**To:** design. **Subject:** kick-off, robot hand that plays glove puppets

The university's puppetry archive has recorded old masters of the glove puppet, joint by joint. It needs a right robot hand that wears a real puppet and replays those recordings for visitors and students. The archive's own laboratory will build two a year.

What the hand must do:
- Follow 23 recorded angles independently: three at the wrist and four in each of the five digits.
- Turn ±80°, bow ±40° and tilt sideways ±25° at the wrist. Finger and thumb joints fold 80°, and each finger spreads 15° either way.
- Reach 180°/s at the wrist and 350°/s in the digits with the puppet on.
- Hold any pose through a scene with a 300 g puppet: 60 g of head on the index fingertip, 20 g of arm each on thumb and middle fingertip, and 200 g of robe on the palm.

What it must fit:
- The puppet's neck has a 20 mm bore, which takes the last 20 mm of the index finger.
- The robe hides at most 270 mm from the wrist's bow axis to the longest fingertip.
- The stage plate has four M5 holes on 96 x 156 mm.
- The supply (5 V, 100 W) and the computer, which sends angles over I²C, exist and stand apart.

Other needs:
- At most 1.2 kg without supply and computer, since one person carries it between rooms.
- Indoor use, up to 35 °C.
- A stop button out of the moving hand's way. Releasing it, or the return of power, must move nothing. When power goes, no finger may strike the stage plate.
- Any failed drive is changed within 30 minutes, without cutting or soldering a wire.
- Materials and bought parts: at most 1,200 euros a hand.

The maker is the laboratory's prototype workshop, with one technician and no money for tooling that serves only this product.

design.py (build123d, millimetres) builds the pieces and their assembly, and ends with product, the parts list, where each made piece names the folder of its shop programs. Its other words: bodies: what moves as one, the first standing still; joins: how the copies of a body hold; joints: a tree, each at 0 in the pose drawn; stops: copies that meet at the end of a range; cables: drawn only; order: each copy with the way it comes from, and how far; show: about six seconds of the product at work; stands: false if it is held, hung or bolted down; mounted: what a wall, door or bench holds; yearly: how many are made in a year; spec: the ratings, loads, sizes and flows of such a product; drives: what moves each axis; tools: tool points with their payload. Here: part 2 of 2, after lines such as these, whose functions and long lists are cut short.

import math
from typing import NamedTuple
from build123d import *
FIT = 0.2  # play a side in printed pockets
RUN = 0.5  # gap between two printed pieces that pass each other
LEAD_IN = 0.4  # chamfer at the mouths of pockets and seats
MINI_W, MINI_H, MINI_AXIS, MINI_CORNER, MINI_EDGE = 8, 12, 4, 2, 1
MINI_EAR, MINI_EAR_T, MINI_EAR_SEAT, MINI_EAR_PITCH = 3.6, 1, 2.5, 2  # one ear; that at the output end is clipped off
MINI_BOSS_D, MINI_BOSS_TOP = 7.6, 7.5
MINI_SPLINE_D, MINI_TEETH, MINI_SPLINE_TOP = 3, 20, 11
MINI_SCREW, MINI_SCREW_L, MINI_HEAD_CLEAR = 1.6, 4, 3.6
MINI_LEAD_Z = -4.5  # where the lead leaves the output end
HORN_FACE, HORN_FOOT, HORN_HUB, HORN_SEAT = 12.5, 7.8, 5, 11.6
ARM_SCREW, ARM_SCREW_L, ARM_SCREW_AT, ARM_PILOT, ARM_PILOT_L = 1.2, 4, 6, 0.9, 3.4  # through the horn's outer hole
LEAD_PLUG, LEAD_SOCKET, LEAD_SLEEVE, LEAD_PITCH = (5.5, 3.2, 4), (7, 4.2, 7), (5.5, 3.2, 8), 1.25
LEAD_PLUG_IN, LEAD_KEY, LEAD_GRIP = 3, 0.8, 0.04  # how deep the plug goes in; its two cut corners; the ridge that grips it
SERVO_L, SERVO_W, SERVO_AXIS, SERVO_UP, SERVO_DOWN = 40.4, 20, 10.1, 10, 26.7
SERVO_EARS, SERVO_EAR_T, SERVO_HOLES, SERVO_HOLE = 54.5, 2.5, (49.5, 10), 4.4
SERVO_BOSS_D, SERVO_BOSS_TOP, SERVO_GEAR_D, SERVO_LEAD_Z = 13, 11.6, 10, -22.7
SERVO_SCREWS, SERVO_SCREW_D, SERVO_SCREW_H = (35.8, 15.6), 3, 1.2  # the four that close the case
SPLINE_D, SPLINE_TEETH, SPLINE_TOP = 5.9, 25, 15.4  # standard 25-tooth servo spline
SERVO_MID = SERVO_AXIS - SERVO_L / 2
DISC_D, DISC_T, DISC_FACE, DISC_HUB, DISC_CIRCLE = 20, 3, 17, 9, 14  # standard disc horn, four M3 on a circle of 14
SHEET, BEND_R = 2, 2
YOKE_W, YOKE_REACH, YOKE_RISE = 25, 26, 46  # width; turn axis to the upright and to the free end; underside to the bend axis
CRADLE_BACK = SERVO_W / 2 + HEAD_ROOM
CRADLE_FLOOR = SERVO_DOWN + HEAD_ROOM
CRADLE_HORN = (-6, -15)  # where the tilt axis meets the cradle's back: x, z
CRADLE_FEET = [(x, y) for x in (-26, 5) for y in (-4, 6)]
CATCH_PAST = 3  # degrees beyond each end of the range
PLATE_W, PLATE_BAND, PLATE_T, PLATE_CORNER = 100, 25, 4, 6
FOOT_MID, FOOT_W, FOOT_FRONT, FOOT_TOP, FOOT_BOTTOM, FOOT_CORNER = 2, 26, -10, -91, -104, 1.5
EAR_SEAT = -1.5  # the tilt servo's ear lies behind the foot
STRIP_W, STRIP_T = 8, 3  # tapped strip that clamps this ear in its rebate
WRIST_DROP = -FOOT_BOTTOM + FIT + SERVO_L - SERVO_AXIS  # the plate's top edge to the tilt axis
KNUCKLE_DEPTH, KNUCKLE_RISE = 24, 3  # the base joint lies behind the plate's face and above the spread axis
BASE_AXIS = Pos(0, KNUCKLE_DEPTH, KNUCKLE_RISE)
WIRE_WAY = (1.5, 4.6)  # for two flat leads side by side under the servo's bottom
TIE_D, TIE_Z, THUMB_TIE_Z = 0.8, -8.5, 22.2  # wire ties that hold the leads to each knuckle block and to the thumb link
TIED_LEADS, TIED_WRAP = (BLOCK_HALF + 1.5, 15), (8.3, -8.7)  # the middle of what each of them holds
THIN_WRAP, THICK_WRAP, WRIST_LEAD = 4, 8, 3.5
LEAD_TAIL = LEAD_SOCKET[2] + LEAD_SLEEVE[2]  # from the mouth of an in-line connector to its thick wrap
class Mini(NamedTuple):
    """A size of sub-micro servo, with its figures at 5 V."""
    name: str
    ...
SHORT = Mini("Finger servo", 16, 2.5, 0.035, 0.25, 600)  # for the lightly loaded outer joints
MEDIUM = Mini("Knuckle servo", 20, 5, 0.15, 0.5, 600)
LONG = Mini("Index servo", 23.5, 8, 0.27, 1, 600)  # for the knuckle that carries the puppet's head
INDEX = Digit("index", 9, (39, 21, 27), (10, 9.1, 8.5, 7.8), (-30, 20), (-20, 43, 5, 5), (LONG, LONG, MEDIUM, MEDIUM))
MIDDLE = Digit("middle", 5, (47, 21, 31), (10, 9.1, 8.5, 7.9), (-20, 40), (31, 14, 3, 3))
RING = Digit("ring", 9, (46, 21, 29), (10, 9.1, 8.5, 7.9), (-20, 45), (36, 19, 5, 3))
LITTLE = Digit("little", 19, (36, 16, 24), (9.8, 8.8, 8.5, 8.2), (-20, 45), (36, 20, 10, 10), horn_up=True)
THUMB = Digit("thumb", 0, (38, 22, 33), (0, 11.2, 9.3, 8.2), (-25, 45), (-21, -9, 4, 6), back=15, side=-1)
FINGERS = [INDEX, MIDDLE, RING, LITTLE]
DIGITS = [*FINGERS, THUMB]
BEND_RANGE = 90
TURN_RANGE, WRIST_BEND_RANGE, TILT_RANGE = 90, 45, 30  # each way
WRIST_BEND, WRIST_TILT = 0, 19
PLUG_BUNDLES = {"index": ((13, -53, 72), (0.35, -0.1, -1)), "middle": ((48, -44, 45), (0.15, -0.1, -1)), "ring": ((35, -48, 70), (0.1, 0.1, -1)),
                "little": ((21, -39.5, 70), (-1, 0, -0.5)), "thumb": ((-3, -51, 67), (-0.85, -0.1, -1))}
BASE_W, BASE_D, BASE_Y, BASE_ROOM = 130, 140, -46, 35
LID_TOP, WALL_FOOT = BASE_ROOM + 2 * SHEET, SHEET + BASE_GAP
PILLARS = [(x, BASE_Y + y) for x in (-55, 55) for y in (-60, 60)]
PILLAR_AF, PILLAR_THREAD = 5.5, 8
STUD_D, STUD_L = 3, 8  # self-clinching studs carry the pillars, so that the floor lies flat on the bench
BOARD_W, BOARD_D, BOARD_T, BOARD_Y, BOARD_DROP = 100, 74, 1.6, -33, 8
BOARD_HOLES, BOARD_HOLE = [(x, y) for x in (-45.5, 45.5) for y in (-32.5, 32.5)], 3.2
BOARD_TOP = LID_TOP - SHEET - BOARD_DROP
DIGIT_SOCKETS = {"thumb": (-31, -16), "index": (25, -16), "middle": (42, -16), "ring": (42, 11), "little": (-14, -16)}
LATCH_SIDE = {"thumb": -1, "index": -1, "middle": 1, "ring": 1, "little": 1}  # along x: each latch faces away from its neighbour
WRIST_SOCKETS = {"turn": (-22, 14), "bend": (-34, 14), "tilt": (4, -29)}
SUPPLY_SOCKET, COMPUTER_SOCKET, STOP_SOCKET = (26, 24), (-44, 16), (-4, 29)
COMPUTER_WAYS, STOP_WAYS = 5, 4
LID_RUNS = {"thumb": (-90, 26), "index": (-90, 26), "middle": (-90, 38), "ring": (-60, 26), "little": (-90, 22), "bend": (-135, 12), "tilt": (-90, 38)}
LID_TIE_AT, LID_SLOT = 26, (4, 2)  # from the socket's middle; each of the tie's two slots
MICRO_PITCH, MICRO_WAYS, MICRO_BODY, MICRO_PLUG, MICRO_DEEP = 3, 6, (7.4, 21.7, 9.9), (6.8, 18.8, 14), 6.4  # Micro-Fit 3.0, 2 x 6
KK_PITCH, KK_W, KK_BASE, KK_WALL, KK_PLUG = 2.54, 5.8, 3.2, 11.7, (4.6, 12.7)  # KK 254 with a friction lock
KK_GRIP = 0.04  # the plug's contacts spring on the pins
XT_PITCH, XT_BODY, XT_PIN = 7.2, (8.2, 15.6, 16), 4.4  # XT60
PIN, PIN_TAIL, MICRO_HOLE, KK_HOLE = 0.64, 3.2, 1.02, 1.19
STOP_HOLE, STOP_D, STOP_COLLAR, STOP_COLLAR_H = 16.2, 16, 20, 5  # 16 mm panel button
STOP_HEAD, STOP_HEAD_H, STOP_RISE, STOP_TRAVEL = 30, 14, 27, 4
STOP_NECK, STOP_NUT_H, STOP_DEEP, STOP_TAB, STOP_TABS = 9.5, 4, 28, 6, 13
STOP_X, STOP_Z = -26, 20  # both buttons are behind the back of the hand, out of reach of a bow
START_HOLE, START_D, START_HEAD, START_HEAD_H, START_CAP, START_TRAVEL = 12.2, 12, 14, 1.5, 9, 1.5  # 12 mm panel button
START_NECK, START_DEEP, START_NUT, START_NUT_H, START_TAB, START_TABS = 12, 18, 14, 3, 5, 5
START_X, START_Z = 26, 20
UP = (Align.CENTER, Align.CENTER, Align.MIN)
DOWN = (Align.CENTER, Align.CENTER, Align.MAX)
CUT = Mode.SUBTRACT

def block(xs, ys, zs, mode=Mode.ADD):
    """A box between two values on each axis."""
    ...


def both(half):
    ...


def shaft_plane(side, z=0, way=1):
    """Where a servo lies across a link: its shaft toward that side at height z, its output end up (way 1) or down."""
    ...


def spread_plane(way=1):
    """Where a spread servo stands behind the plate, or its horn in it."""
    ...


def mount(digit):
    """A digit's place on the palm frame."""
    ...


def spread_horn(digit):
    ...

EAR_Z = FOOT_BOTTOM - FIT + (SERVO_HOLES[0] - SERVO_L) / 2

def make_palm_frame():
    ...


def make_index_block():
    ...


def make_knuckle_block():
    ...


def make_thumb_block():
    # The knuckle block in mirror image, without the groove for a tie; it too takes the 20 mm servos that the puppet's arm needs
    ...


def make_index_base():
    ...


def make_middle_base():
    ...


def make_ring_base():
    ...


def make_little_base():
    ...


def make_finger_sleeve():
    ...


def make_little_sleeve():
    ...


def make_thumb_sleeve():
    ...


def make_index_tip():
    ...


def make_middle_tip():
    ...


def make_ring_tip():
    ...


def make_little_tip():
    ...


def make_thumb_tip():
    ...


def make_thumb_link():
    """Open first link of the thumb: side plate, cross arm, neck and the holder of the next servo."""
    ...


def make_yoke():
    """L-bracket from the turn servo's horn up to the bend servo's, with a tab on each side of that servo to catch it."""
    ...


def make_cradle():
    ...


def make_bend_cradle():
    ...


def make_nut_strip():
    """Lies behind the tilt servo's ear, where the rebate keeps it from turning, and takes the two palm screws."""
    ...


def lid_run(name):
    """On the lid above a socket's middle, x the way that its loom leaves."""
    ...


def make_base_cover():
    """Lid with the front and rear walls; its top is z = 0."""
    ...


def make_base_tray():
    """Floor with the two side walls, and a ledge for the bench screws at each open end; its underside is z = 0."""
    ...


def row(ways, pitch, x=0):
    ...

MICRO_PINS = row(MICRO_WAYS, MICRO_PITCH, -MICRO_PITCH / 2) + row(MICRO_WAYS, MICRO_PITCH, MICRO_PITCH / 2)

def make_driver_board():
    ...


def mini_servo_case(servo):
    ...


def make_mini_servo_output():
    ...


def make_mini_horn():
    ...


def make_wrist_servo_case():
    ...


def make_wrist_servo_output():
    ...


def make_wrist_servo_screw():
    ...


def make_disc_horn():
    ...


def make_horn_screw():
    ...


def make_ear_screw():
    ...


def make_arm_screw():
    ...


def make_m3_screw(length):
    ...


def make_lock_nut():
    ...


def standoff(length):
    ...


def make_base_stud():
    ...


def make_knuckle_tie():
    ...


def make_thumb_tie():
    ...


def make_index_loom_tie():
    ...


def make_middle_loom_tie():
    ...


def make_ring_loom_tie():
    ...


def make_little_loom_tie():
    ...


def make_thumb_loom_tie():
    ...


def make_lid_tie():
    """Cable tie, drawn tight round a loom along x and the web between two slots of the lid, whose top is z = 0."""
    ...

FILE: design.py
def make_lead_plug():
    """On a small servo's lead; it goes into its socket along z, and two cut corners key it."""
    with BuildPart() as plug:
        with Locations((0, 0, LEAD_PLUG_IN)):
            Box(*LEAD_PLUG, align=DOWN)
        chamfer(plug.edges().filter_by(Axis.Z).group_by(Axis.Y)[-1], LEAD_KEY)
    return plug.part


def make_lead_socket():
    """At the head of an extension lead, with the shrink sleeve behind it; its mouth is z = 0."""
    with BuildPart() as socket:
        Box(*LEAD_SOCKET, align=UP)
        with BuildSketch(Plane.XY.offset(LEAD_SOCKET[2])):
            RectangleRounded(*LEAD_SLEEVE[:2], 1)
        extrude(amount=LEAD_SLEEVE[2])
        add(make_lead_plug(), mode=CUT)
        block(both(LEAD_PITCH), (-LEAD_SOCKET[1] / 2, LEAD_GRIP - LEAD_PLUG[1] / 2), (LEAD_IN, LEAD_PLUG_IN))
    return socket.part


def make_digit_socket():
    w, length, high = MICRO_BODY
    with BuildPart() as socket:
        Box(w, length, high, align=UP)
        block(both(MICRO_PLUG[0] / 2 - 0.6), both(MICRO_PLUG[1] / 2 - 0.3), (high - MICRO_DEEP, high), CUT)
        block((w / 2, w / 2 + 1), both(0.7), (high - 3, high - 1))  # the latch's catch
        with Locations(*MICRO_PINS):
            Box(PIN, PIN, PIN_TAIL, align=DOWN)
    return socket.part


def make_digit_plug():
    w, length, high = MICRO_PLUG
    seat, side = MICRO_BODY[2], MICRO_BODY[0] / 2
    with BuildPart() as plug:
        block(both(w / 2), both(length / 2), (seat, seat + high - MICRO_DEEP))
        block(both(w / 2 - 0.65), both(length / 2 - 0.35), (seat - MICRO_DEEP, seat))
        with BuildSketch(Plane.XZ):  # latch
            Polygon((w / 2, seat + 2), (side + 1.1, seat + 2), (side + 1.1, seat - 3.05), (side + 0.2, seat - 3.05), (side + 1, seat - 4.5),
                    (side + 1.9, seat - 4.5), (side + 1.9, seat + 7), (side + 1.1, seat + 7), (side + 1.1, seat + 3), (w / 2, seat + 3), align=None)
        extrude(amount=2, both=True)
    return plug.part


def kk_socket(ways):
    with BuildPart() as socket:
        Box(KK_W, ways * KK_PITCH, KK_BASE, align=UP)
        block((KK_PLUG[0] / 2, KK_W / 2), both((ways - 1) * KK_PITCH / 2), (0, KK_WALL))  # keying wall
        with Locations((0, 0, -PIN_TAIL)), Locations(*row(ways, KK_PITCH)):
            Box(PIN, PIN, PIN_TAIL + KK_WALL - 1, align=UP)
    return socket.part


def kk_plug(ways):
    with BuildPart() as plug:
        with Locations((0, 0, KK_BASE)):
            Box(KK_PLUG[0], ways * KK_PITCH, KK_PLUG[1], align=UP)
            with Locations(*row(ways, KK_PITCH)):
                Box(PIN - KK_GRIP, PIN, KK_WALL - KK_BASE, align=UP, mode=CUT)
    return plug.part


def make_supply_socket():
    w, length, high = XT_BODY
    with BuildPart() as socket:
        Box(w, length, high, align=UP)
        chamfer(socket.edges().filter_by(Axis.Z).group_by(Axis.Y)[0], 2.5)  # the keyed end
        block(both(w / 2 - 0.7), (2.5 - length / 2, length / 2 - 0.7), (high / 2, high), CUT)
        with Locations(*row(2, XT_PITCH)):
            Cylinder(XT_PIN / 2, PIN_TAIL, align=DOWN)
            Cylinder(1.6, high - 1, align=UP)
    return socket.part


def make_stop_body():
    with BuildPart() as body:
        Cylinder(STOP_COLLAR / 2, STOP_COLLAR_H, align=UP)
        fillet(body.edges().group_by(Axis.Z)[-1], 1.2)
        Cylinder(STOP_D / 2, STOP_NECK, align=DOWN)
        with Locations((0, 0, STOP_COLLAR_H)):
            Cylinder(0.41 * STOP_D + 0.1, STOP_TRAVEL + 2, align=DOWN, mode=CUT)  # the head's stem slides here
    return body.part


def make_stop_head():
    with BuildPart() as head:
        with Locations((0, 0, STOP_RISE)):
            Cylinder(STOP_HEAD / 2, STOP_HEAD_H, align=DOWN)
        fillet(head.edges().group_by(Axis.Z)[-1], STOP_HEAD_H / 2)
        fillet(head.edges().group_by(Axis.Z)[0], 1.5)
        with Locations((0, 0, STOP_COLLAR_H - 2)):
            Cylinder(0.41 * STOP_D, STOP_RISE - STOP_COLLAR_H, align=UP)
    return head.part


def make_stop_nut():
    with BuildPart() as nut:
        with Locations((0, 0, -SHEET - STOP_NUT_H / 2)):
            Cylinder(STOP_COLLAR / 2, STOP_NUT_H)
            with PolarLocations(STOP_COLLAR / 2, 12):
                Cylinder(1, STOP_NUT_H, mode=CUT)
            Hole(STOP_D / 2)
    return nut.part


def make_stop_contacts():
    with BuildPart() as contacts:
        block(both(STOP_COLLAR / 2), both(STOP_COLLAR / 2 - 1), (-STOP_DEEP, -STOP_NECK))
        fillet(contacts.edges().filter_by(Axis.Z), 2)
        with Locations((0, 0, -STOP_DEEP)), GridLocations(STOP_TABS, 0, 2, 1):
            Box(0.5, 2.8, STOP_TAB, align=DOWN)  # solder tabs
    return contacts.part


def make_start_body():
    with BuildPart() as body:
        Cylinder(START_HEAD / 2, START_HEAD_H, align=UP)
        chamfer(body.edges().group_by(Axis.Z)[-1], 0.8)
        Cylinder(START_D / 2, START_NECK, align=DOWN)
        Cylinder(START_D / 2 - 1, START_DEEP, align=DOWN)
        with Locations((0, 0, -START_DEEP)), GridLocations(START_TABS, 0, 2, 1):
            Box(0.5, 2.2, START_TAB, align=DOWN)  # solder tabs
        with Locations((0, 0, START_HEAD_H)):
            Cylinder(START_CAP / 2 + 0.1, START_TRAVEL + 2.6, align=DOWN, mode=CUT)  # the cap slides here
    return body.part


def make_start_cap():
    with BuildPart() as cap:
        with Locations((0, 0, START_HEAD_H + 0.3)):
            Cylinder(START_CAP / 2, 2.8, align=DOWN)
        fillet(cap.edges().group_by(Axis.Z)[-1], 0.25)
    return cap.part


def make_start_nut():
    with BuildPart() as nut:
        with BuildSketch(Plane.XY.offset(-SHEET)):
            RegularPolygon(START_NUT / 2, 6, major_radius=False)
            Circle(START_D / 2, mode=CUT)
        extrude(amount=-START_NUT_H)
    return nut.part


# Places

class Links(NamedTuple):
    root: Location
    knuckle: Location
    base: Location
    sleeve: Location
    tip: Location


def links(digit):
    spread, first, second, third = digit.pose
    root = PALM * mount(digit)
    knuckle = root * Rot(0, spread, 0)
    base = knuckle * BASE_AXIS * Rot(-first, 0, 0)
    middle = base * Pos(0, 0, digit.lengths[0]) * Rot(-second, 0, 0)
    return Links(root, knuckle, base, middle, middle * Pos(0, 0, digit.lengths[1]) * Rot(-third, 0, 0))


TURN_SERVO = Pos(0, 0, LID_TOP + SHEET + CRADLE_FLOOR) * Rot(0, 0, 90)
YOKE = Pos(0, 0, TURN_SERVO.position.Z + DISC_FACE)
WRIST = YOKE * Pos(0, 0, YOKE_RISE)
BENT = WRIST * Rot(-WRIST_BEND, 0, 0)
TILT_AXIS = BENT * Pos(YOKE_REACH - DISC_FACE + CRADLE_HORN[1], 0, -CRADLE_HORN[0])
TILTED = TILT_AXIS * Rot(0, WRIST_TILT, 0)
ACROSS = Plane((YOKE_REACH - DISC_FACE, 0, 0), x_dir=(0, 0, -1), z_dir=(1, 0, 0)).location
AHEAD = Plane((0, -CRADLE_BACK - SHEET - DISC_FACE, 0), x_dir=(0, 0, -1), z_dir=(0, 1, 0)).location
BEND_SERVO, TILT_SERVO = BENT * ACROSS, TILTED * AHEAD
PALM = TILTED * Pos(-FOOT_MID, AHEAD.position.Y - EAR_SEAT, WRIST_DROP)
WRIST_SERVOS = [TURN_SERVO, BEND_SERVO, TILT_SERVO]
DISCS = [TURN_SERVO, WRIST * ACROSS, TILT_AXIS * AHEAD]
LINKS = {digit.name: links(digit) for digit in DIGITS}
FLIP = Rot(180, 0, 0)


class Station(NamedTuple):
    """One of the twenty small servos: its size, and where its case, its output with the horn, and its plug lie."""
    servo: Mini
    case: Location
    horn: Location
    plug: Location


def plug_bundle(digit):
    """Where a digit's four in-line connectors hang, z the way that its leads run on."""
    at, heading = PLUG_BUNDLES[digit.name]
    return WRIST * Plane(at, x_dir=Vector(0, 1, 0).cross(Vector(heading)), z_dir=heading).location


def stations(digit):
    """Spread, base, middle and tip joint."""
    at, across, back = LINKS[digit.name], shaft_plane(digit.side).location, shaft_plane(digit.side, 0, -1).location
    cases = [at.knuckle * spread_plane().location, at.knuckle * BASE_AXIS * across, at.base * Pos(0, 0, digit.lengths[0]) * across, at.tip * back]
    horns = [PALM * spread_horn(digit), at.base * across, at.sleeve * across, at.sleeve * Pos(0, 0, digit.lengths[1]) * back]
    plugs = [plug_bundle(digit) * Rot(0, 0, 90 * k) * Pos((LEAD_SOCKET[1] + RUN) / 2, (LEAD_SOCKET[0] + RUN) / 2) for k in range(4)]
    return [Station(*found) for found in zip(digit.servos, cases, horns, plugs)]


STATIONS = [station for digit in DIGITS for station in stations(digit)]
KNUCKLE_TIES = [LINKS[digit.name].knuckle * Pos(0, 0, TIE_Z) * Rot(0, 180 * (digit is INDEX), 0) for digit in FINGERS]
EAR_HOLES = [servo * Pos(SERVO_MID, 0, 0) * hole for servo in (TURN_SERVO, BEND_SERVO) for hole in GridLocations(*SERVO_HOLES, 2, 2).local_locations]
FLANGE_HOLES = [TURN_SERVO * Pos(x, y, -CRADLE_FLOOR) for x, y in CRADLE_FEET]
PALM_HOLES = [PALM * Pos(FOOT_MID + x, 0, EAR_Z) * Rot(90, 0, 0) for x in both(SERVO_HOLES[1] / 2)]
BOARD = Pos(0, BOARD_Y, BOARD_TOP)
STOP = Pos(STOP_X, BASE_Y - BASE_D / 2, STOP_Z) * Rot(90, 0, 0)
START = Pos(START_X, BASE_Y - BASE_D / 2, START_Z) * Rot(90, 0, 0)
DIGIT_HEADERS = [BOARD * Pos(*at) * Rot(0, 0, 90 - 90 * LATCH_SIDE[name]) for name, at in DIGIT_SOCKETS.items()]
STOP_HEADER = BOARD * Pos(*STOP_SOCKET, -BOARD_T) * Rot(0, 180, 0)  # under the board: pin 1 toward -y, the keying wall toward -x
LID = Pos(0, 0, LID_TOP)

if __name__ == "__main__":
    knuckle, finger_sleeve, lid_tie = make_knuckle_block(), make_finger_sleeve(), make_lid_tie()
    short_case, medium_case, long_case, mini_output = mini_servo_case(SHORT), mini_servo_case(MEDIUM), mini_servo_case(LONG), make_mini_servo_output()
    lead_plug, lead_socket = make_lead_plug(), make_lead_socket()
    horn, horn_screw, ear_screw, arm_screw, tie = make_mini_horn(), make_horn_screw(), make_ear_screw(), make_arm_screw(), make_knuckle_tie()
    wrist_case, wrist_output, case_screw, disc = make_wrist_servo_case(), make_wrist_servo_output(), make_wrist_servo_screw(), make_disc_horn()
    short, medium, long, nut = make_m3_screw(5), make_m3_screw(10), make_m3_screw(16), make_lock_nut()
    pillar, spacer, stud = standoff(BASE_ROOM), standoff(BOARD_DROP), make_base_stud()
    digit_socket, digit_plug, servo_socket, servo_plug = make_digit_socket(), make_digit_plug(), kk_socket(3), kk_plug(3)
    assembly = Compound(children=[
        LID * make_base_cover(),  # Base cover-1
        Pos(0, 0, 0) * make_base_tray(),  # Base tray-1
        *[Pos(x, y) * stud for x, y in PILLARS],  # Base stud
        *[Pos(x, y, SHEET) * pillar for x, y in PILLARS],  # Base pillar
        *[BOARD * Pos(x, y) * spacer for x, y in BOARD_HOLES],  # Board spacer
        *[Pos(x, y, LID_TOP) * short for x, y in PILLARS],  # Base screw
        *[Pos(x, BOARD_Y + y, LID_TOP) * short for x, y in BOARD_HOLES],  # Base screw
        *[BOARD * Pos(x, y, -BOARD_T) * FLIP * short for x, y in BOARD_HOLES],  # Base screw
        BOARD * Pos(0, 0, -BOARD_T) * make_driver_board(),  # Driver board-1
        *[place * digit_socket for place in DIGIT_HEADERS],  # Digit socket
        *[place * digit_plug for place in DIGIT_HEADERS],  # Digit plug
        *[BOARD * Pos(*at) * servo_socket for at in WRIST_SOCKETS.values()],  # Wrist socket
        *[BOARD * Pos(*at) * servo_plug for at in WRIST_SOCKETS.values()],  # Wrist plug
        BOARD * Pos(*COMPUTER_SOCKET) * kk_socket(COMPUTER_WAYS),  # Computer socket-1
        BOARD * Pos(*SUPPLY_SOCKET) * make_supply_socket(),  # Supply socket-1
        STOP_HEADER * kk_socket(STOP_WAYS),  # Stop socket-1
        STOP_HEADER * kk_plug(STOP_WAYS),  # Stop plug-1
        STOP * make_stop_body(),  # Stop button body-1
        STOP * make_stop_head(),  # Stop button head-1
        STOP * make_stop_nut(),  # Stop button nut-1
        STOP * make_stop_contacts(),  # Stop button contacts-1
        START * make_start_body(),  # Start button body-1
        START * make_start_cap(),  # Start button cap-1
        START * make_start_nut(),  # Start button nut-1
        TURN_SERVO * make_cradle(),  # Cradle-1
        BEND_SERVO * make_bend_cradle(),  # Bend cradle-1
        YOKE * make_yoke(),  # Yoke-1
        *[servo * wrist_case for servo in WRIST_SERVOS],  # Wrist servo case
        *[place * wrist_output for place in DISCS],  # Wrist servo output
        *[servo * Pos(SERVO_MID, 0, -SERVO_DOWN) * at * case_screw for servo in WRIST_SERVOS for at in GridLocations(*SERVO_SCREWS, 2, 2).local_locations],  # Wrist servo case screw
        *[place * disc for place in DISCS],  # Disc horn
        *[place * Pos(0, 0, DISC_FACE) * short for place in DISCS],  # Spline screw with thread lock
        *[place * Pos(0, 0, DISC_FACE + SHEET) * at * short for place in DISCS for at in PolarLocations(DISC_CIRCLE / 2, 4).local_locations],  # Disc screw with thread lock
        *[at * Pos(0, 0, SERVO_EAR_T) * medium for at in EAR_HOLES],  # Cradle screw
        *[at * medium for at in FLANGE_HOLES],  # Cradle screw
        *[at * Pos(0, 0, -FOOT_FRONT) * long for at in PALM_HOLES],  # Palm screw with thread lock
        *[at * Pos(0, 0, -SHEET) * FLIP * nut for at in EAR_HOLES],  # Lock nut
        *[at * Pos(0, 0, -2 * SHEET) * FLIP * nut for at in FLANGE_HOLES],  # Lock nut
        PALM * Pos(FOOT_MID, EAR_SEAT + SERVO_EAR_T, EAR_Z) * Rot(90, 0, 0) * make_nut_strip(),  # Nut strip-1
        PALM * make_palm_frame(),  # Palm frame-1
        LINKS["index"].knuckle * make_index_block(),  # Index block-1
        *[LINKS[digit.name].knuckle * knuckle for digit in (MIDDLE, RING, LITTLE)],  # Knuckle block
        LINKS["thumb"].knuckle * make_thumb_block(),  # Thumb block-1
        LINKS["index"].base * make_index_base(),  # Index finger base-1
        LINKS["middle"].base * make_middle_base(),  # Middle finger base-1
        LINKS["ring"].base * make_ring_base(),  # Ring finger base-1
        LINKS["little"].base * make_little_base(),  # Little finger base-1
        LINKS["thumb"].base * make_thumb_link(),  # Thumb link-1
        *[LINKS[digit.name].sleeve * finger_sleeve for digit in (INDEX, MIDDLE, RING)],  # Finger sleeve
        LINKS["little"].sleeve * make_little_sleeve(),  # Little finger sleeve-1
        LINKS["thumb"].sleeve * make_thumb_sleeve(),  # Thumb sleeve-1
        LINKS["index"].tip * make_index_tip(),  # Index finger tip-1
        LINKS["middle"].tip * make_middle_tip(),  # Middle finger tip-1
        LINKS["ring"].tip * make_ring_tip(),  # Ring finger tip-1
        LINKS["little"].tip * make_little_tip(),  # Little finger tip-1
        LINKS["thumb"].tip * make_thumb_tip(),  # Thumb tip-1
        *[at.case * long_case for at in STATIONS if at.servo is LONG],  # Index servo case
        *[at.horn * mini_output for at in STATIONS if at.servo is LONG],  # Index servo output
        *[at.case * medium_case for at in STATIONS if at.servo is MEDIUM],  # Knuckle servo case
        *[at.horn * mini_output for at in STATIONS if at.servo is MEDIUM],  # Knuckle servo output
        *[at.case * short_case for at in STATIONS if at.servo is SHORT],  # Finger servo case
        *[at.horn * mini_output for at in STATIONS if at.servo is SHORT],  # Finger servo output
        *[at.horn * horn for at in STATIONS],  # Small horn
        *[at.horn * Pos(0, 0, HORN_SEAT) * horn_screw for at in STATIONS],  # Horn screw with thread lock
        *[at.horn * Pos(ARM_SCREW_AT, 0, HORN_FACE) * arm_screw for at in STATIONS],  # Arm screw
        *[at.case * Pos(at.servo.ear_hole, 0, MINI_EAR_SEAT + MINI_EAR_T) * ear_screw for at in STATIONS],  # Ear screw
        *[at.plug * lead_plug for at in STATIONS],  # Lead plug
        *[at.plug * lead_socket for at in STATIONS],  # Extension socket
        *[place * tie for place in KNUCKLE_TIES],  # Knuckle tie
        LINKS["thumb"].base * Pos(0, 0, THUMB_TIE_Z) * make_thumb_tie(),  # Thumb tie-1
        PALM * make_index_loom_tie(),  # Index loom tie-1
        PALM * make_middle_loom_tie(),  # Middle loom tie-1
        PALM * make_ring_loom_tie(),  # Ring loom tie-1
        PALM * make_little_loom_tie(),  # Little loom tie-1
        PALM * make_thumb_loom_tie(),  # Thumb loom tie-1
        *[LID * lid_run(name) * Pos(LID_TIE_AT, 0) * lid_tie for name in LID_RUNS],  # Lid tie
    ])


# Product

def copies(name, *numbers):
    return [f"{name}-{n}" for n in numbers]


def span(name, first, last):
    return copies(name, *range(first, last + 1))


def point(place, *at):
    return [round(v, 3) for v in (place * Pos(*at)).position]


def way(place, *along):
    return [round(v, 5) for v in (place * Pos(*along)).position - place.position]


def printed(folder):
    return {"folder": folder, "material": "PLA", "finish": "#b4b6b8 plastic"}


def bracket(folder):
    return {"folder": folder, "material": "aluminium 5052-H32", "finish": "#202020 anodised"}


def unit(name, material, finish, grams, *threads):
    return {"bought": name, "material": material, "finish": finish, "grams": grams, **({"threads": list(threads)} if threads else {})}


def thread(d, pitch, z0, z1, x=0, y=0, male=False):
    return {"male": male, "d": d, "pitch": pitch, "from": [x, y, z0], "to": [x, y, z1]}


def mini_servo(servo, case, gears):
    """The fixed and the moving part of a small servo."""
    name = (f"hobby servo sub-micro {servo.grams} g, {servo.length} x {MINI_W} x 17, digital with stall cut-off, coreless, {gears} gears, potentiometer, "
            f"150 degrees, lead {LEAD_LENGTH}, 5 V {servo.amps} A, {servo.stall} N m")
    spline = thread(MINI_SCREW, 0.35, MINI_SPLINE_TOP, MINI_SPLINE_TOP - MINI_SCREW_L - 0.5)
    return {f"{servo.name} case": unit(name, *case, servo.grams - 0.3), f"{servo.name} output": unit(name, gears, gears, 0.3, spline)}


LEAD_LENGTH = 300  # from a fingertip to the head of its thick wrap; what the nearer servos have to spare lies in the slack loops
WRIST_STALL, WRIST_AMPS, WRIST_SPEED = 2.1, 2.7, 300  # the standard servo that gives 3.2 N m at 7.4 V, run at 5 V
WRIST_SERVO = ("hobby servo standard 65 g, 40 x 20, digital with stall cut-off, metal gears, two ball bearings, potentiometer, 270 degrees, "
               f"5 V {WRIST_AMPS} A, {WRIST_STALL} N m")
START_BUTTON = "panel push button 12 mm, momentary, flush, 2 A"
STOP_BUTTON = "emergency stop button for a 16 mm hole, 30 mm mushroom, latching, one NC block with two solder tabs"
METAL_CASE, PLASTIC_CASE = ("aluminium 6061-T6", "#202020 anodised"), ("ABS", "black plastic")

pieces = {
    "Palm frame": printed("palm_frame"),
    "Index block": printed("index_block"),
    "Knuckle block": printed("knuckle_block"),
    "Thumb block": printed("thumb_block"),
    **{f"{d.name.title()} finger {part}": printed(f"{d.name}_{part}") for d in FINGERS for part in ("base", "tip")},
    "Finger sleeve": printed("finger_sleeve"),
    "Little finger sleeve": printed("little_sleeve"),
    **{f"Thumb {part}": printed(f"thumb_{part}") for part in ("link", "sleeve", "tip")},
    "Yoke": bracket("yoke"),
    "Cradle": bracket("cradle"),
    "Bend cradle": bracket("bend_cradle"),
    "Base cover": bracket("base_cover"),
    "Base tray": bracket("base_tray"),
    "Nut strip": {"folder": "nut_strip", "material": "stainless steel 304", "finish": "stainless steel",
                  "threads": [thread(3, 0.5, 0, -STRIP_T, x) for x in both(SERVO_HOLES[1] / 2)]},
    "Driver board": {"folder": "driver_board", "material": "FR4", "finish": "green"},
    **mini_servo(LONG, METAL_CASE, "steel"),
    **mini_servo(MEDIUM, METAL_CASE, "steel"),
    **mini_servo(SHORT, PLASTIC_CASE, "brass"),
    "Small horn": unit("servo horn, one arm, for a 20-tooth spline of 3 mm", "PA6-GF30", "#c4c5c6 plastic", 0.1),
    "Horn screw with thread lock": {"bought": "ISO7045 M1.6x4", "finish": "blackened steel"},
    "Arm screw": {"bought": "TAPPING 1.2x4"},
    "Ear screw": {"bought": "TAPPING 1.6x6"},
    "Knuckle tie": unit("coated tie wire 0.8, cut to 90", "copper", "#c8742c plastic", 0.2),
    "Thumb tie": unit("coated tie wire 0.8, cut to 80", "copper", "#c8742c plastic", 0.2),
    **{f"{d.name.title()} loom tie": unit("waxed polyester lacing cord 0.8, 200 N, cut to 250", "polyester", "#b8b8b4 plastic", 0.1) for d in DIGITS},
    "Lid tie": {**unit("cable tie 2.5 x 100, nylon, 80 N", "pa66", "black plastic", 0.3), "flexible": True},
    "Wrist servo case": unit(WRIST_SERVO, "pa6, glass-filled", "black plastic", 63.5),
    "Wrist servo output": unit(WRIST_SERVO, "brass", "brass", 1.2, thread(3, 0.5, SPLINE_TOP, SPLINE_TOP - 5)),
    "Wrist servo case screw": unit(WRIST_SERVO, "steel", "zinc steel", 0.06),
    "Disc horn": unit("servo disc horn 20 mm, 25 teeth, four M3", "aluminium 6061-T6", "#202020 anodised", 2.4,
                      *[thread(3, 0.5, DISC_FACE, DISC_FACE - DISC_T, *point(at, 0, 0, 0)[:2]) for at in PolarLocations(DISC_CIRCLE / 2, 4).local_locations]),
    "Spline screw with thread lock": {"bought": "ISO7045 M3x5"},
    "Disc screw with thread lock": {"bought": "ISO7045 M3x5"},
    "Base screw": {"bought": "ISO7045 M3x5"},
    "Cradle screw": {"bought": "ISO7045 M3x10"},
    "Palm screw with thread lock": {"bought": "ISO7045 M3x16"},
    "Lock nut": {"bought": "ISO10511 M3"},
    "Base stud": {"bought": f"STUD M{STUD_D}x{STUD_L}"},
    "Base pillar": unit(f"hexagon standoff M3 x {BASE_ROOM}, female-female, 5.5 across flats, brass", "brass", "brass", 6.9,
                        thread(3, 0.5, 0, PILLAR_THREAD), thread(3, 0.5, BASE_ROOM, BASE_ROOM - PILLAR_THREAD)),
    "Board spacer": unit("hexagon standoff M3 x 8, female-female, 5.5 across flats, brass", "brass", "brass", 1.3, thread(3, 0.5, 0, BOARD_DROP)),
    "Lead plug": unit("connector plug 1.25, 3 ways, keyed, 1 A, as it comes on the servo's lead", "PA6", "black plastic", 0.05),
    "Extension socket": unit("connector socket 1.25, 3 ways, keyed, 1 A, on a servo extension lead of 28 AWG, 300 long", "PA6", "black plastic", 0.2),
    "Digit socket": unit("connector header Micro-Fit 3.0, 2 x 6 ways, 5 A", "PA6", "black plastic", 2),
    "Digit plug": unit("connector plug Micro-Fit 3.0, 2 x 6 ways, latching, 5 A", "PA6", "black plastic", 2),
    "Wrist socket": unit("connector header KK 254, 3 ways, friction lock, 4 A", "PA6", "white plastic", 0.4),
    "Wrist plug": unit("connector plug KK 254, 3 ways, 4 A", "PA6", "white plastic", 0.5),
    "Stop socket": unit("connector header KK 254, 4 ways, friction lock, 4 A", "PA6", "white plastic", 0.5),
    "Stop plug": unit("connector plug KK 254, 4 ways, 4 A", "PA6", "white plastic", 0.6),
    "Computer socket": unit("connector header KK 254, 5 ways, friction lock, for the I2C lead", "PA6", "white plastic", 0.6),
    "Supply socket": unit("connector XT60 male, upright, 5 V 30 A", "PA6", "yellow plastic", 3.4),
    "Stop button body": unit(STOP_BUTTON, "pa6", "black plastic", 5, thread(STOP_D, 1, -STOP_NECK, -0.5, male=True)),
    "Stop button head": unit(STOP_BUTTON, "pa6", "red plastic", 6),
    "Stop button nut": unit(STOP_BUTTON, "pa6", "grey plastic", 1.5, thread(STOP_D, 1, -SHEET - STOP_NUT_H, -SHEET)),
    "Stop button contacts": unit(STOP_BUTTON, "pa6", "grey plastic", 5),
    "Start button body": unit(START_BUTTON, "stainless steel 304", "stainless steel", 5, thread(START_D, 0.75, 0, -START_NECK, male=True)),
    "Start button cap": unit(START_BUTTON, "stainless steel 304", "stainless steel", 0.8),
    "Start button nut": unit(START_BUTTON, "nickel brass", "nickel", 1.1, thread(START_D, 0.75, -SHEET, -SHEET - START_NUT_H)),
}


def wrist_case_set(n):
    return [f"Wrist servo case-{n}", *span("Wrist servo case screw", 4 * n - 3, 4 * n)]


def disc_screws(n):
    return span("Disc screw with thread lock", 4 * n - 3, 4 * n)


def wrist_output_set(n):
    return [f"Wrist servo output-{n}", f"Disc horn-{n}", f"Spline screw with thread lock-{n}", *disc_screws(n)]


class Axle(NamedTuple):
    """The copies that make one joint of a digit."""
    case: str
    output: str
    ear_screw: str
    horn: str
    horn_screw: str
    arm_screw: str
    plug: str
    socket: str
    at: Station


def axles(digit):
    """Spread, base, middle and tip joint."""
    found, first = [], 4 * DIGITS.index(digit)
    for n, at in enumerate(STATIONS[first:first + 4], first + 1):
        alike = sum(other.servo is at.servo for other in STATIONS[:n])
        small = ("Ear screw", "Small horn", "Horn screw with thread lock", "Arm screw", "Lead plug", "Extension socket")
        found.append(Axle(f"{at.servo.name} case-{alike}", f"{at.servo.name} output-{alike}", *(f"{name}-{n}" for name in small), at))
    return found


def shells(digit):
    """The printed copies of a digit, root first."""
    if digit is THUMB:
        return [f"Thumb {part}-1" for part in ("block", "link", "sleeve", "tip")]
    n, name = FINGERS.index(digit), digit.name.title()
    return ["Index block-1" if digit is INDEX else f"Knuckle block-{n}", f"{name} finger base-1",
            "Little finger sleeve-1" if digit is LITTLE else f"Finger sleeve-{n + 1}", f"{name} finger tip-1"]

def hinge(name, on, moves, place, axis, low, high, drawn):
    return {"name": name, "type": "hinge", "on": on, "moves": moves, "at": point(place, 0, 0, 0), "axis": way(place, *axis), "range": [low - drawn, high - drawn]}


def drive(joint, case, output, stall, speed):
    """A servo holds a third of its stall torque for long; the speed is that without load."""
    return {"joint": joint, "by": [case, output], "rated": round(stall / 3, 3), "peak": stall, "speed": speed}


def put(names, place=Location(), along=(0, 0, 1), travel=20):
    return {"put": [names] if isinstance(names, str) else names, "from": way(place, *along), "travel": travel}


BELOW, ONWARD = (0, 0, -1), (0, 0, 1)
WRIST_JOINTS, DIGIT_JOINTS = ("turn", "bend", "tilt"), ("spread", "base bend", "middle bend", "tip bend")
PALM_SCREWS = copies("Palm screw with thread lock", 1, 2)
LOOM_CORDS, LID_TIES = [f"{digit.name.title()} loom tie-1" for digit in DIGITS], span("Lid tie", 1, len(LID_RUNS))
bodies = {
    "base": ["Base cover-1"],
    "stop button": ["Stop button head-1"],
    "start button": ["Start button cap-1"],
    "yoke": ["Yoke-1", *wrist_output_set(1), *wrist_output_set(2)],
    "wrist": ["Bend cradle-1", *wrist_case_set(2), *wrist_output_set(3), *span("Cradle screw", 5, 8), *span("Lock nut", 5, 8)],
    "palm": ["Palm frame-1", *wrist_case_set(3), *PALM_SCREWS, "Nut strip-1", *LOOM_CORDS],
}
joints = [
    {"name": "stop", "type": "slide", "on": "base", "moves": "stop button", "at": point(STOP, 0, 0, 0), "axis": way(STOP, 0, 0, -1), "range": [0, STOP_TRAVEL]},
    {"name": "start", "type": "slide", "on": "base", "moves": "start button", "at": point(START, 0, 0, 0), "axis": way(START, 0, 0, -1), "range": [0, START_TRAVEL]},
    hinge("wrist turn", "base", "yoke", YOKE, (0, 0, 1), *both(TURN_RANGE), 0),
    hinge("wrist bend", "yoke", "wrist", WRIST * Pos(YOKE_REACH, 0, 0), (-1, 0, 0), *both(WRIST_BEND_RANGE), WRIST_BEND),
    hinge("wrist tilt", "wrist", "palm", TILT_SERVO * Pos(0, 0, SERVO_BOSS_TOP), (0, 0, 1), *both(TILT_RANGE), WRIST_TILT),
]
# With the puppet on and the fingers straight, the bend servo holds 0.6 N m at most and the tilt servo 0.44; the index knuckle holds 0.06.
# The wrist has no brake: without power the hand sinks against the drag of the gears and the wraps,
# until the bend servo lies on a tab of the yoke at 48 degrees and the tilt servo on one of the bend cradle at 33
stops = [{"joint": joint, "at": end - drawn, "between": pair}
         for joint, limit, drawn, pair in (("wrist bend", WRIST_BEND_RANGE, WRIST_BEND, ["Wrist servo case-2", "Yoke-1"]),
                                           ("wrist tilt", TILT_RANGE, WRIST_TILT, ["Wrist servo case-3", "Bend cradle-1"])) for end in both(limit + CATCH_PAST)]
drives = [drive(f"wrist {name}", f"Wrist servo case-{n}", f"Wrist servo output-{n}", WRIST_STALL, WRIST_SPEED) for n, name in enumerate(WRIST_JOINTS, 1)]
joins = [
    *[[stud, "Base tray-1", "press"] for stud in span("Base stud", 1, 4)],
    *[[socket, "Driver board-1", "solder"] for socket in
      [*span("Digit socket", 1, 5), *span("Wrist socket", 1, 3), "Computer socket-1", "Supply socket-1", "Stop socket-1"]],
    *[[f"Digit plug-{n}", f"Digit socket-{n}", "snap"] for n in range(1, 6)],
    *[[f"Wrist plug-{n}", f"Wrist socket-{n}", "press"] for n in range(1, 4)],
    ["Stop plug-1", "Stop socket-1", "press"],
    *[[cord, "Palm frame-1", "tie"] for cord in LOOM_CORDS],
    *[[tie, "Base cover-1", "tie"] for tie in LID_TIES],
]
# The ribs of its pocket take each small servo's torque and the ear screw keeps it in, so that it can be changed
# Tip and sleeve are joined first. The tip's lead and then the middle servo's go through the base, plug first, before that servo is pushed home.
digit_steps, mounting_steps, plugging_steps = [], [], []
for digit in DIGITS:
    name, at, shell, axle = digit.name, LINKS[digit.name], shells(digit), axles(digit)
    chain = ["palm", *(f"{name} {link}" for link in ("knuckle", "base", "sleeve", "tip"))]
    for body, copy in zip(chain[1:], shell):
        bodies[body] = [copy]
    # For each joint: the link that holds the servo, and the link that holds the horn
    for k, (joint, a, holder, carrier) in enumerate(zip(DIGIT_JOINTS, axle, (1, 1, 2, 4), (0, 2, 3, 3))):
        bodies[chain[holder]] += [a.case, a.ear_screw]
        bodies[chain[carrier]] += [a.output, a.horn, a.horn_screw, a.arm_screw]
        bodies["palm"] += [a.plug, a.socket]
        joins.append([a.plug, a.socket, "press"])
        limits, sense = ((-digit.back if k == 1 else 0, BEND_RANGE), -digit.side) if k else (digit.spread, -1)
        joints.append(hinge(f"{name} {joint}", chain[k], chain[k + 1], a.at.case * Pos(0, 0, MINI_BOSS_TOP), (0, 0, sense), *limits, digit.pose[k]))
        if joint == "spread" and digit in (RING, LITTLE):  # they only have to follow their neighbours toward the thumb; nothing locks them
            joints[-1]["after"] = {f"{d.name} spread": d.spread[0] - d.pose[0] for d in FINGERS[1:FINGERS.index(digit)]}
        drives.append(drive(f"{name} {joint}", a.case, a.output, a.at.servo.stall, a.at.servo.speed))
        plugging_steps += [put(a.socket, a.at.plug, travel=5), put(a.plug, a.at.plug, BELOW, 5)]
    tie, tied = ("Thumb tie-1", 1) if digit is THUMB else (f"Knuckle tie-{FINGERS.index(digit) + 1}", 0)
    bodies[chain[tied + 1]].append(tie)
    joins.append([tie, shell[tied], "tie"])
    servo_in = [[put([a.case, a.output], a.at.case, (1, 0, 0), 25), put(a.ear_screw, a.at.case)] for a in axle]
    horn_in = [[put(a.horn, a.at.case), put([a.horn_screw, a.arm_screw], a.at.case)] for a in axle]
    digit_steps += [
        {"group": f"{name} tip", "steps": [{"put": [shell[3]]}, *servo_in[3]]},
        {"group": f"{name} knuckle", "steps": [{"put": [shell[0]]}, *servo_in[0], *servo_in[1]]},
        {"group": f"{name} sleeve", "steps": [{"put": [shell[2]]}, put(f"@{name} tip", at.sleeve), *horn_in[3]]},
        {"group": name, "steps": [{"put": [shell[1]]}, *servo_in[2], put(f"@{name} sleeve", at.sleeve), *horn_in[2],
                                  put(f"@{name} knuckle", at.base, (0, 0, -1)), *horn_in[1], {"put": [tie], "in_place": "tied"}]},
    ]
    mounting_steps += [put(f"@{name}", at.root, (0, 1, 0), 40), *horn_in[0]]

order = [
    *digit_steps,
    {"group": "hand", "steps": [{"put": ["Palm frame-1"]}, *mounting_steps]},
    {"group": "board", "steps": [
        {"put": ["Driver board-1"]},
        put([*span("Digit socket", 1, 5), *span("Wrist socket", 1, 3), "Computer socket-1", "Supply socket-1"]), put("Stop socket-1", along=BELOW),
        put(span("Board spacer", 1, 4)), put(span("Base screw", 9, 12), along=BELOW)]},
    {"group": "wrist", "steps": [
        {"put": [*wrist_case_set(3), "Wrist servo output-3"]}, put("Disc horn-3", TILT_SERVO), put("Spline screw with thread lock-3", TILT_SERVO),
        put("Bend cradle-1", TILT_SERVO), put(disc_screws(3), TILT_SERVO, travel=40),
        {"put": [*wrist_case_set(2), "Wrist servo output-2"], "from": way(BEND_SERVO, 0, 1, 0), "travel": 40},
        put(span("Cradle screw", 5, 8), BEND_SERVO), put(span("Lock nut", 5, 8), BEND_SERVO, BELOW, 8),
        put("Disc horn-2", BEND_SERVO), put("Spline screw with thread lock-2", BEND_SERVO)]},
    {"group": "tray", "steps": [{"put": ["Base tray-1"]}, put(span("Base stud", 1, 4), along=BELOW), put(span("Base pillar", 1, 4))]},
    {"put": ["Base cover-1"]}, {"put": LID_TIES, "in_place": "threaded"},  # they are drawn tight once the looms are plugged in
    put("Cradle-1"), put(span("Cradle screw", 9, 12), travel=45), put(span("Lock nut", 9, 12), along=BELOW),
    put([*wrist_case_set(1), "Wrist servo output-1"], TURN_SERVO, (0, 1, 0), 40),
    put(span("Cradle screw", 1, 4)), put(span("Lock nut", 1, 4), along=BELOW, travel=8),
    put(["Stop button body-1", "Stop button head-1"], STOP), put("Stop button nut-1", STOP, BELOW), put("Stop button contacts-1", STOP, BELOW),
    put("@board", along=BELOW, travel=50), put(span("Base screw", 5, 8)),
    put(["Start button body-1", "Start button cap-1"], START, travel=30), put("Start button nut-1", START, BELOW, 25), put("Stop plug-1", along=BELOW),
    put("@tray", along=BELOW, travel=40), put(span("Base screw", 1, 4)),
    put("Disc horn-1"), put("Spline screw with thread lock-1"), put("Yoke-1"), put(disc_screws(1)),
    put("@wrist", along=(-1, 0, 0), travel=60), put(disc_screws(2), along=(1, 0, 0)),
    put("@hand", PALM, (0, 0, 1), 40), put("Nut strip-1", PALM, (0, 1, 0), 5), put(PALM_SCREWS, PALM, (0, -1, 0)),
    put([*span("Digit plug", 1, 5), *span("Wrist plug", 1, 3)]), *plugging_steps, *[{"put": [cord], "in_place": "tied"} for cord in LOOM_CORDS],
]

# Cables. Each digit's four leads, of three 30 AWG cores each, run through its shells and under its tie into a thin spiral wrap,
# come out in slack loops under the struts, and end in their own plugs, which pass the frame's windows.
# From there a loom of four extension leads, each of three twisted 28 AWG cores, goes on in a thick wrap and a service loop to the digit's plug.
# A cord hangs the loom's head from the palm frame and a cable tie holds its foot to the lid, so that the plugs at both ends carry no pull.
CORE_D, EXTENSION_D, FLAT_LEAD = 0.7, 1.7, 1.3  # the last is the thickness of a wrist servo's lead, inside its sleeve
CORES = {-1: "#a2602e plastic", 0: "#c8562a plastic", 1: "#e2923e plastic"}  # side by side in a lead: brown ground, red plus, orange pulse
SERVICE_R, ARCH_R, WRAP_END = 12, 6.5, 4  # bends of a service loop, and of the bare leads at a plug; the wrap ends this far past its tie
SPARE_R, SPARE_AT, SPARE_FALL = 3.5, -1.5, 3  # the turn of a fingertip's lead in its sleeve, which pays out 4 mm as the tip bends
WRAP_COLOUR = "#1c1c1e plastic"
LEAD_LANE = MINI_H / 2 + FIT + WIRE_WAY[0] / 2  # where leads pass a servo's bottom


class Harness(NamedTuple):
    mouth: tuple  # where the thin wrap begins, and its heading: on the knuckle block, or on the thumb link
    thin: list  # on the palm frame
    loop: tuple  # middle and radius of the slack loops, on the palm frame
    thick: list  # from the wrist centre; it begins behind the in-line connectors
    bare: tuple = ()  # where the leads stand out between two turns of the thick wrap


HARNESS = {
    "index": Harness(((-14, 13, 1), (0, 0, -1)), [(-54, 25, -26.5), (-41, 34, -28), (-29, 27, -28), (-25, 14, -30), (-21.5, 2, -33), (-16, -6.5, -42), (-9, -8, -51.5)],
                     ((-6, -8, -57), 4.5), [(25, -55, 32), (32.5, -54, -14)]),
    "middle": Harness(((10.5, 13, -11.5), (0.9, -0.3, -0.4)), [(-1.5, 2, -30.5), (5, -5, -38.5), (15, -9, -46.5), (25, -8, -55), (33, -10, -67)], ((37, -12, -73), 6.5),
                      [(50, -48, -10)]),
    "ring": Harness(((8.5, 13.5, -13), (0.1, -0.1, -1)), [(6, 10.5, -32.5), (0.5, 1, -36), (0.5, -5.5, -41), (5, -11, -49.5)], ((10, -7, -55), 5.5),
                    [(37.5, -38, 26), (41, -30, -14)]),
    "little": Harness(((8, 11, 1), (0.8, 0, -0.6)), [(52, 10, -34), (48.5, 9, -47), (40, 6, -55.5), (30.5, 1, -56.5), (22, -4, -52.5)], ((18, -6.5, -49), 5),
                      [(-4, -45, 51), (-16, -53, 30), (-24, -54, -8)]),
    "thumb": Harness(((7, -10, 24), (0.5, 0.5, -0.7)), [(-66.5, 8, -51), (-52, 9, -41), (-41, 6.5, -34), (-31, 7, -30.5), (-26, 2, -28.5), (-20, -7, -35.5), (-16.5, -9.5, -47), (-14, -9, -57)],
                     ((-12, -9, -63), 7), [(-23, -52, 38), (-33, -52, -4)], bare=(-17, -55.5, 48)),
}


def via(body, place, at, heading=None):
    return [body, Vector(point(place, *at)), heading and Vector(way(place, *heading)).normalized()]


def headed(points):
    """Gives each point of a run that has no heading the one between its neighbours."""
    found = []
    for k, (body, at, heading) in enumerate(points):
        before, after = points[max(k - 1, 0)][1], points[min(k + 1, len(points) - 1)][1]
        if not heading:
            heading = sum((leg.normalized() for leg in (at - before, after - at) if leg.length), Vector()).normalized()
        found.append([body, at, heading])
    return found


def cable(d, finish, points):
    return {"d": d, "finish": finish, "through": [[body, [round(v, 2) for v in at], [round(v, 3) for v in heading]] for body, at, heading in headed(points)]}


def plug_top(socket, high):
    return via("base", BOARD, (*socket, high), BELOW)


def service_loop(name, d):
    """A hairpin of slack for the moves of the wrist: from above a socket outward, down, and back along the lid through the tie."""
    place, far, low = LID * lid_run(name), LID_TIE_AT + LID_RUNS[name][1], d / 2
    down = [(SERVICE_R * (1 - math.cos(a)), low + SERVICE_R * (3 - math.sin(a)), a) for a in map(math.radians, (0, 45, 90))]
    back = [(far + SERVICE_R * math.cos(a), low + SERVICE_R * (1 + math.sin(a)), a) for a in map(math.radians, (90, 45, 0, -45, -90))]
    tied = [(x, low, -math.pi / 2) for x in (LID_TIE_AT, LID_TIE_AT - WRAP_END)]
    return [via("base", place, (x, 0, z), (math.sin(a), 0, -math.cos(a))) for x, z, a in down + back + tied]


def plug_arch(name, d, pin):
    """A bare lead's way from the end of its wrap, up and over into the top of its plug."""
    rise = via("base", LID * lid_run(name), (LID_TIE_AT - WRAP_END - ARCH_R, 0, d / 2 + ARCH_R), ONWARD)
    across = pin[1] - rise[1]
    return [rise, ["base", rise[1] + across / 2 + Vector(0, 0, across.length / 2), Vector(across.X, across.Y).normalized()], pin]


def servo_leads(digit, core):
    """One core of the leads of a digit's four servos, as far as the thin wrap."""
    name, at, (first, second, _) = digit.name, LINKS[digit.name], digit.lengths
    knuckle, base, middle, tip = (f"{name} {link}" for link in ("knuckle", "base", "sleeve", "tip"))
    lane, turn = -digit.side * LEAD_LANE, 3.3 * CORE_D
    start = [via(body, axle.at.case, (MINI_AXIS, core * CORE_D, MINI_LEAD_Z), (1, 0, 0)) for body, axle in zip((knuckle, knuckle, base, tip), axles(digit))]
    if digit is THUMB:
        down = [via(base, at.base, (lane, -4, first - 2), BELOW), via(base, at.base, (lane, -8, first - 9))]
        arch = [via(base, at.base, (3, -13.5, 20), (0, -0.2, 1)), via(base, at.base, (4, -13, 28.5), (0.4, 1, 0))]  # slack for the base bend
        spare = [via(middle, at.sleeve * Rot(0, 0, a), (3.5, 0, 15.5 - a / 90), (0, 1, -0.15)) for a in range(270, 631, 90)]
        return [[start[0], via(base, at.base, (3, -9, 9)), *arch], [start[1], via(base, at.base, (5, -6.5, 6)), *arch],
                [start[2], via(base, at.base, (lane, -4, first + MINI_AXIS), BELOW), *down],
                [start[3], *spare, via(middle, at.sleeve, (lane, -4, MINI_AXIS), BELOW), *down]]
    mouth = Vector(HARNESS[name].mouth[0])
    side = math.copysign(1, mouth.X)
    out = side * (MINI_W / 2 + 1.3)
    leave = [via(knuckle, at.knuckle, (out, HORN_FACE + MINI_H / 2 - 0.5, MINI_AXIS), (out / 12, -0.3, -1)),
             via(knuckle, at.knuckle, (side * TIED_LEADS[0], TIED_LEADS[1], TIE_Z), BELOW)]
    if mouth.Z > TIE_Z:  # back up, to a wrap that begins above the tie
        leave += [via(knuckle, at.knuckle, p, (0, 0, 1)) for p in ((side * 12.5, 16, TIE_Z), (mouth.X, 16, mouth.Z + 1))]
    spare = [via(base, at.base * Rot(0, 0, a), (4, 0, 15 - a / 90), (0, 1, -0.15)) for a in range(270, 630 + int(side), 90)]  # slack for the three bends
    root, beside = [*spare, via(base, at.base, (out, -4.5, MINI_AXIS + turn)), *leave], WIRE_WAY[1] / 4
    lanes = [[via(base, at.base, (lane, y, first - z), BELOW) for z in (4, 21)] for y in both(beside)]
    coil = [via(middle, at.sleeve * Pos(SPARE_AT, 0) * Rot(0, 0, 270 + 90 * k), (SPARE_R, 0, second / 2 + SPARE_FALL * (0.5 - k / 3)), (0, 1, -0.15)) for k in range(4)]
    return [[start[0], *leave], [start[1], via(knuckle, at.knuckle, (out / 2, 20, KNUCKLE_RISE + MINI_AXIS + turn)), *leave],
            [start[2], via(base, at.base, (lane, 2.5, first + MINI_AXIS), BELOW), *lanes[1], *root],
            [start[3], *coil, via(middle, at.sleeve, (lane, -2, MINI_AXIS), BELOW), *lanes[0], *root]]


def slack_loop(middle, radius, k, core):
    """One turn of lead between two wraps; each of the four lies a little differently."""
    place = PALM * Pos(*middle) * Rot(20 + 12 * k, 22 * (k - 1.5) - WRIST_TILT, 90 * k)
    r, hand = radius - 0.6 * (k % 2), (-1) ** k
    return [via("palm", place * Rot(0, 0, hand * a), (r, 0, 1.5 - a / 90 + core * CORE_D), (0, hand, -0.1)) for a in (0, 90, 180, 270)]


# Supply rails, from a regulated 5 V 20 A supply that stands apart with the computer and reaches the XT60 socket:
# - servo rail, 5 V, 18.1 A with every servo stalled, switched by a transistor whose gate current passes the stop button's contact and a latch.
#   The start button sets the latch; the stop button or a loss of supply drops it, so releasing the stop moves nothing.
#   The index finger takes 3 A at most behind a 4 A fuse, each other digit 1.75 A at most behind 2.5 A, through its 12-way plug and extension leads.
#   Each wrist servo has a 4 A fuse, and takes 2.7 A at most through its own 3-way plug and lead.
#   The fuses guard the leads; a servo that stays blocked for some seconds turns its own motor off.
# - logic rail, 3.3 V, 30 mA, from a regulator with a 0.5 A fuse ahead of that switch: two PCA9685 make the 23 pulse signals, one on each lead's third core.
#   They give pulses only while the latch is set. The computer sets them and reads the latch through the 5-way I2C socket:
#   it halts the show at a stop, and after a start wakes the servos one by one.
# Each servo holds its own motor bridge and potentiometer; there are no brakes or other sensors.
# On the 4-way plug the stop button's contact lies across pins 1 and 2, in the gate's line, and the start button across 3 and 4, beside the latch.
cables = []
for digit in DIGITS:
    harness, at, bundle = HARNESS[digit.name], LINKS[digit.name], plug_bundle(digit)
    mouth = via("thumb base", at.base, *harness.mouth) if digit is THUMB else via(f"{digit.name} knuckle", at.knuckle, *harness.mouth)
    thin = headed([mouth, *[via("palm", PALM, p) for p in harness.thin]])
    service, (x, y) = service_loop(digit.name, THIN_WRAP), DIGIT_SOCKETS[digit.name]
    hitched = [via("palm", bundle, (0, 0, LEAD_TAIL + z), ONWARD) for z in (0, THIN_WRAP)]
    thick = headed([*hitched, *[via("palm" if p[2] > 25 else "yoke", WRIST, p) for p in harness.thick], service[0]])
    cables += [cable(THIN_WRAP, WRAP_COLOUR, thin), cable(THICK_WRAP, WRAP_COLOUR, thick), cable(THIN_WRAP, WRAP_COLOUR, service)]
    for core, colour in CORES.items():
        for k, (lead, station) in enumerate(zip(servo_leads(digit, core), stations(digit))):
            plug = via("palm", station.plug, (core * LEAD_PITCH, 0, LEAD_PLUG_IN - LEAD_PLUG[2]), ONWARD)
            cables.append(cable(CORE_D, colour, [*lead, *thin, *slack_loop(*harness.loop, k, core), plug]))
    for k, station in enumerate(stations(digit)):
        head = [via("palm", station.plug, (0, 0, LEAD_TAIL), ONWARD), hitched[1]]
        pin = plug_top((x, y + (k - 1.5) * MICRO_PITCH), MICRO_BODY[2] + MICRO_PLUG[2] - MICRO_DEEP)
        bare = [via("palm", WRIST * Pos(k * CORE_D, 0, 0), harness.bare)] if harness.bare else []
        cables.append(cable(EXTENSION_D, CORES[0], [*head, *bare, *thick[2:-1], *service, *plug_arch(digit.name, THIN_WRAP, pin)]))
GROMMET, KK_TOP = (SERVO_AXIS + 3, 0, SERVO_LEAD_Z), KK_BASE + KK_PLUG[1]
BARE_LEAD = 2  # between a wrist servo's grommet and the sleeve on its lead
cables.append(cable(WRIST_LEAD, WRAP_COLOUR, [
    via("base", TURN_SERVO, GROMMET, (1, 0, 0)), via("base", WRIST, (-12, 25.5, -83), (-1, 0, 0.2)), via("base", WRIST, (-24, 12, -77), (0, -1, 0.2)),
    via("base", WRIST, (-22, -6, -75), (0, -1, 0)), plug_top(WRIST_SOCKETS["turn"], KK_TOP)]))
for name, body, servo, fall in (("bend", "wrist", BEND_SERVO, (-22, -4, -31)), ("tilt", "palm", TILT_SERVO, (-7, -58, -30))):
    sleeved = headed([via(body, servo * Pos(BARE_LEAD, 0), GROMMET, (1, 0, 0)), via("yoke", WRIST, fall), *service_loop(name, WRIST_LEAD)])
    arch = plug_arch(name, WRIST_LEAD, plug_top(WRIST_SOCKETS[name], KK_TOP))
    cables += [cable(WRIST_LEAD, WRAP_COLOUR, sleeved), cable(FLAT_LEAD, CORES[0], [via(body, servo, GROMMET, (1, 0, 0)), *sleeved, *arch])]
STOP_TAB_ENDS = [via("base", STOP, (x, 0, -STOP_DEEP - STOP_TAB), BELOW) for x in both(STOP_TABS / 2)]
START_TAB_ENDS = [via("base", START, (x, 0, -START_DEEP - START_TAB), BELOW) for x in both(START_TABS / 2)]
BUTTON_PINS = row(STOP_WAYS, KK_PITCH)
for tabs, pins, side, colour in ((STOP_TAB_ENDS[::-1], BUTTON_PINS[:2], 1, "red plastic"), (START_TAB_ENDS, BUTTON_PINS[2:], -1, "green plastic")):
    for tab, (_, y) in zip(tabs, pins):
        cables.append(cable(1.2, colour, [tab, via("base", STOP_HEADER, (4 * side, y, KK_TOP + 4), (-side, 0, 0)), via("base", STOP_HEADER, (0, y, KK_TOP), BELOW)]))


def pose(seconds, **angles):
    drawn = {"wrist turn": 0, "wrist bend": WRIST_BEND, "wrist tilt": WRIST_TILT}
    drawn |= {f"{digit.name} {joint}": angle for digit in DIGITS for joint, angle in zip(DIGIT_JOINTS, digit.pose)}
    moves = {}
    for name, values in angles.items():
        moves |= {f"{name} {joint}": v - drawn[f"{name} {joint}"] for joint, v in zip(WRIST_JOINTS if name == "wrist" else DIGIT_JOINTS, values)}
    return {"move": moves, "seconds": seconds}


show = [
    pose(0.5, index=(-17, 0, 0, 0)),
    pose(0.7, index=(-17, 35, 50, 30), wrist=(0, 25, WRIST_TILT)),
    pose(0.6, index=(-24, 15, 5, 0), wrist=(0, 0, WRIST_TILT)),
    pose(0.5, thumb=(21, 24, 0, 5)),
    pose(0.6, thumb=(14, 33, 0, 7), wrist=(-30, 0, 12)),
    pose(0.7, thumb=(-15, 10, 55, 50), wrist=(30, -10, 5)),
    pose(0.9, thumb=THUMB.pose, middle=(12, 55, 50, 35), ring=(16, 55, 50, 35), little=(20, 55, 45, 35), wrist=(15, 0, -10)),
    pose(0.8, middle=(0, 0, 0, 0), ring=(6, 0, 0, 0), little=(13, 0, 0, 0), index=(-3, 0, 0, 0), wrist=(0, 0, 0)),
    pose(0.9, wrist=(0, WRIST_BEND, WRIST_TILT), **{digit.name: digit.pose for digit in DIGITS}),
]

product = {
    "name": "Puppet-operating robot hand, 23 axes",
    "yearly": 2,
    "pieces": pieces,
    "bodies": bodies,
    "joins": joins,
    "joints": joints,
    "stops": stops,
    "drives": drives,
    "cables": cables,
    "order": order,
    "stands": False,
    "mounted": ["Base tray-1"],
    "show": show,
    "tools": [
        {"on": shells(INDEX)[3], "at": point(LINKS["index"].tip, 0, 0, INDEX.lengths[2] - 1), "payload_kg": 0.06},  # the head's middle lies at the finger's end
        *[{"on": shells(d)[3], "at": point(LINKS[d.name].tip, 0, 0, d.lengths[2] / 2), "payload_kg": 0.02} for d in (THUMB, MIDDLE)],
        {"on": "Palm frame-1", "at": point(PALM, 0, 0, -PLATE_BAND / 2), "payload_kg": 0.2},
    ],
    "spec": {"grams": 820, "volts": 5, "watts": 100},
}
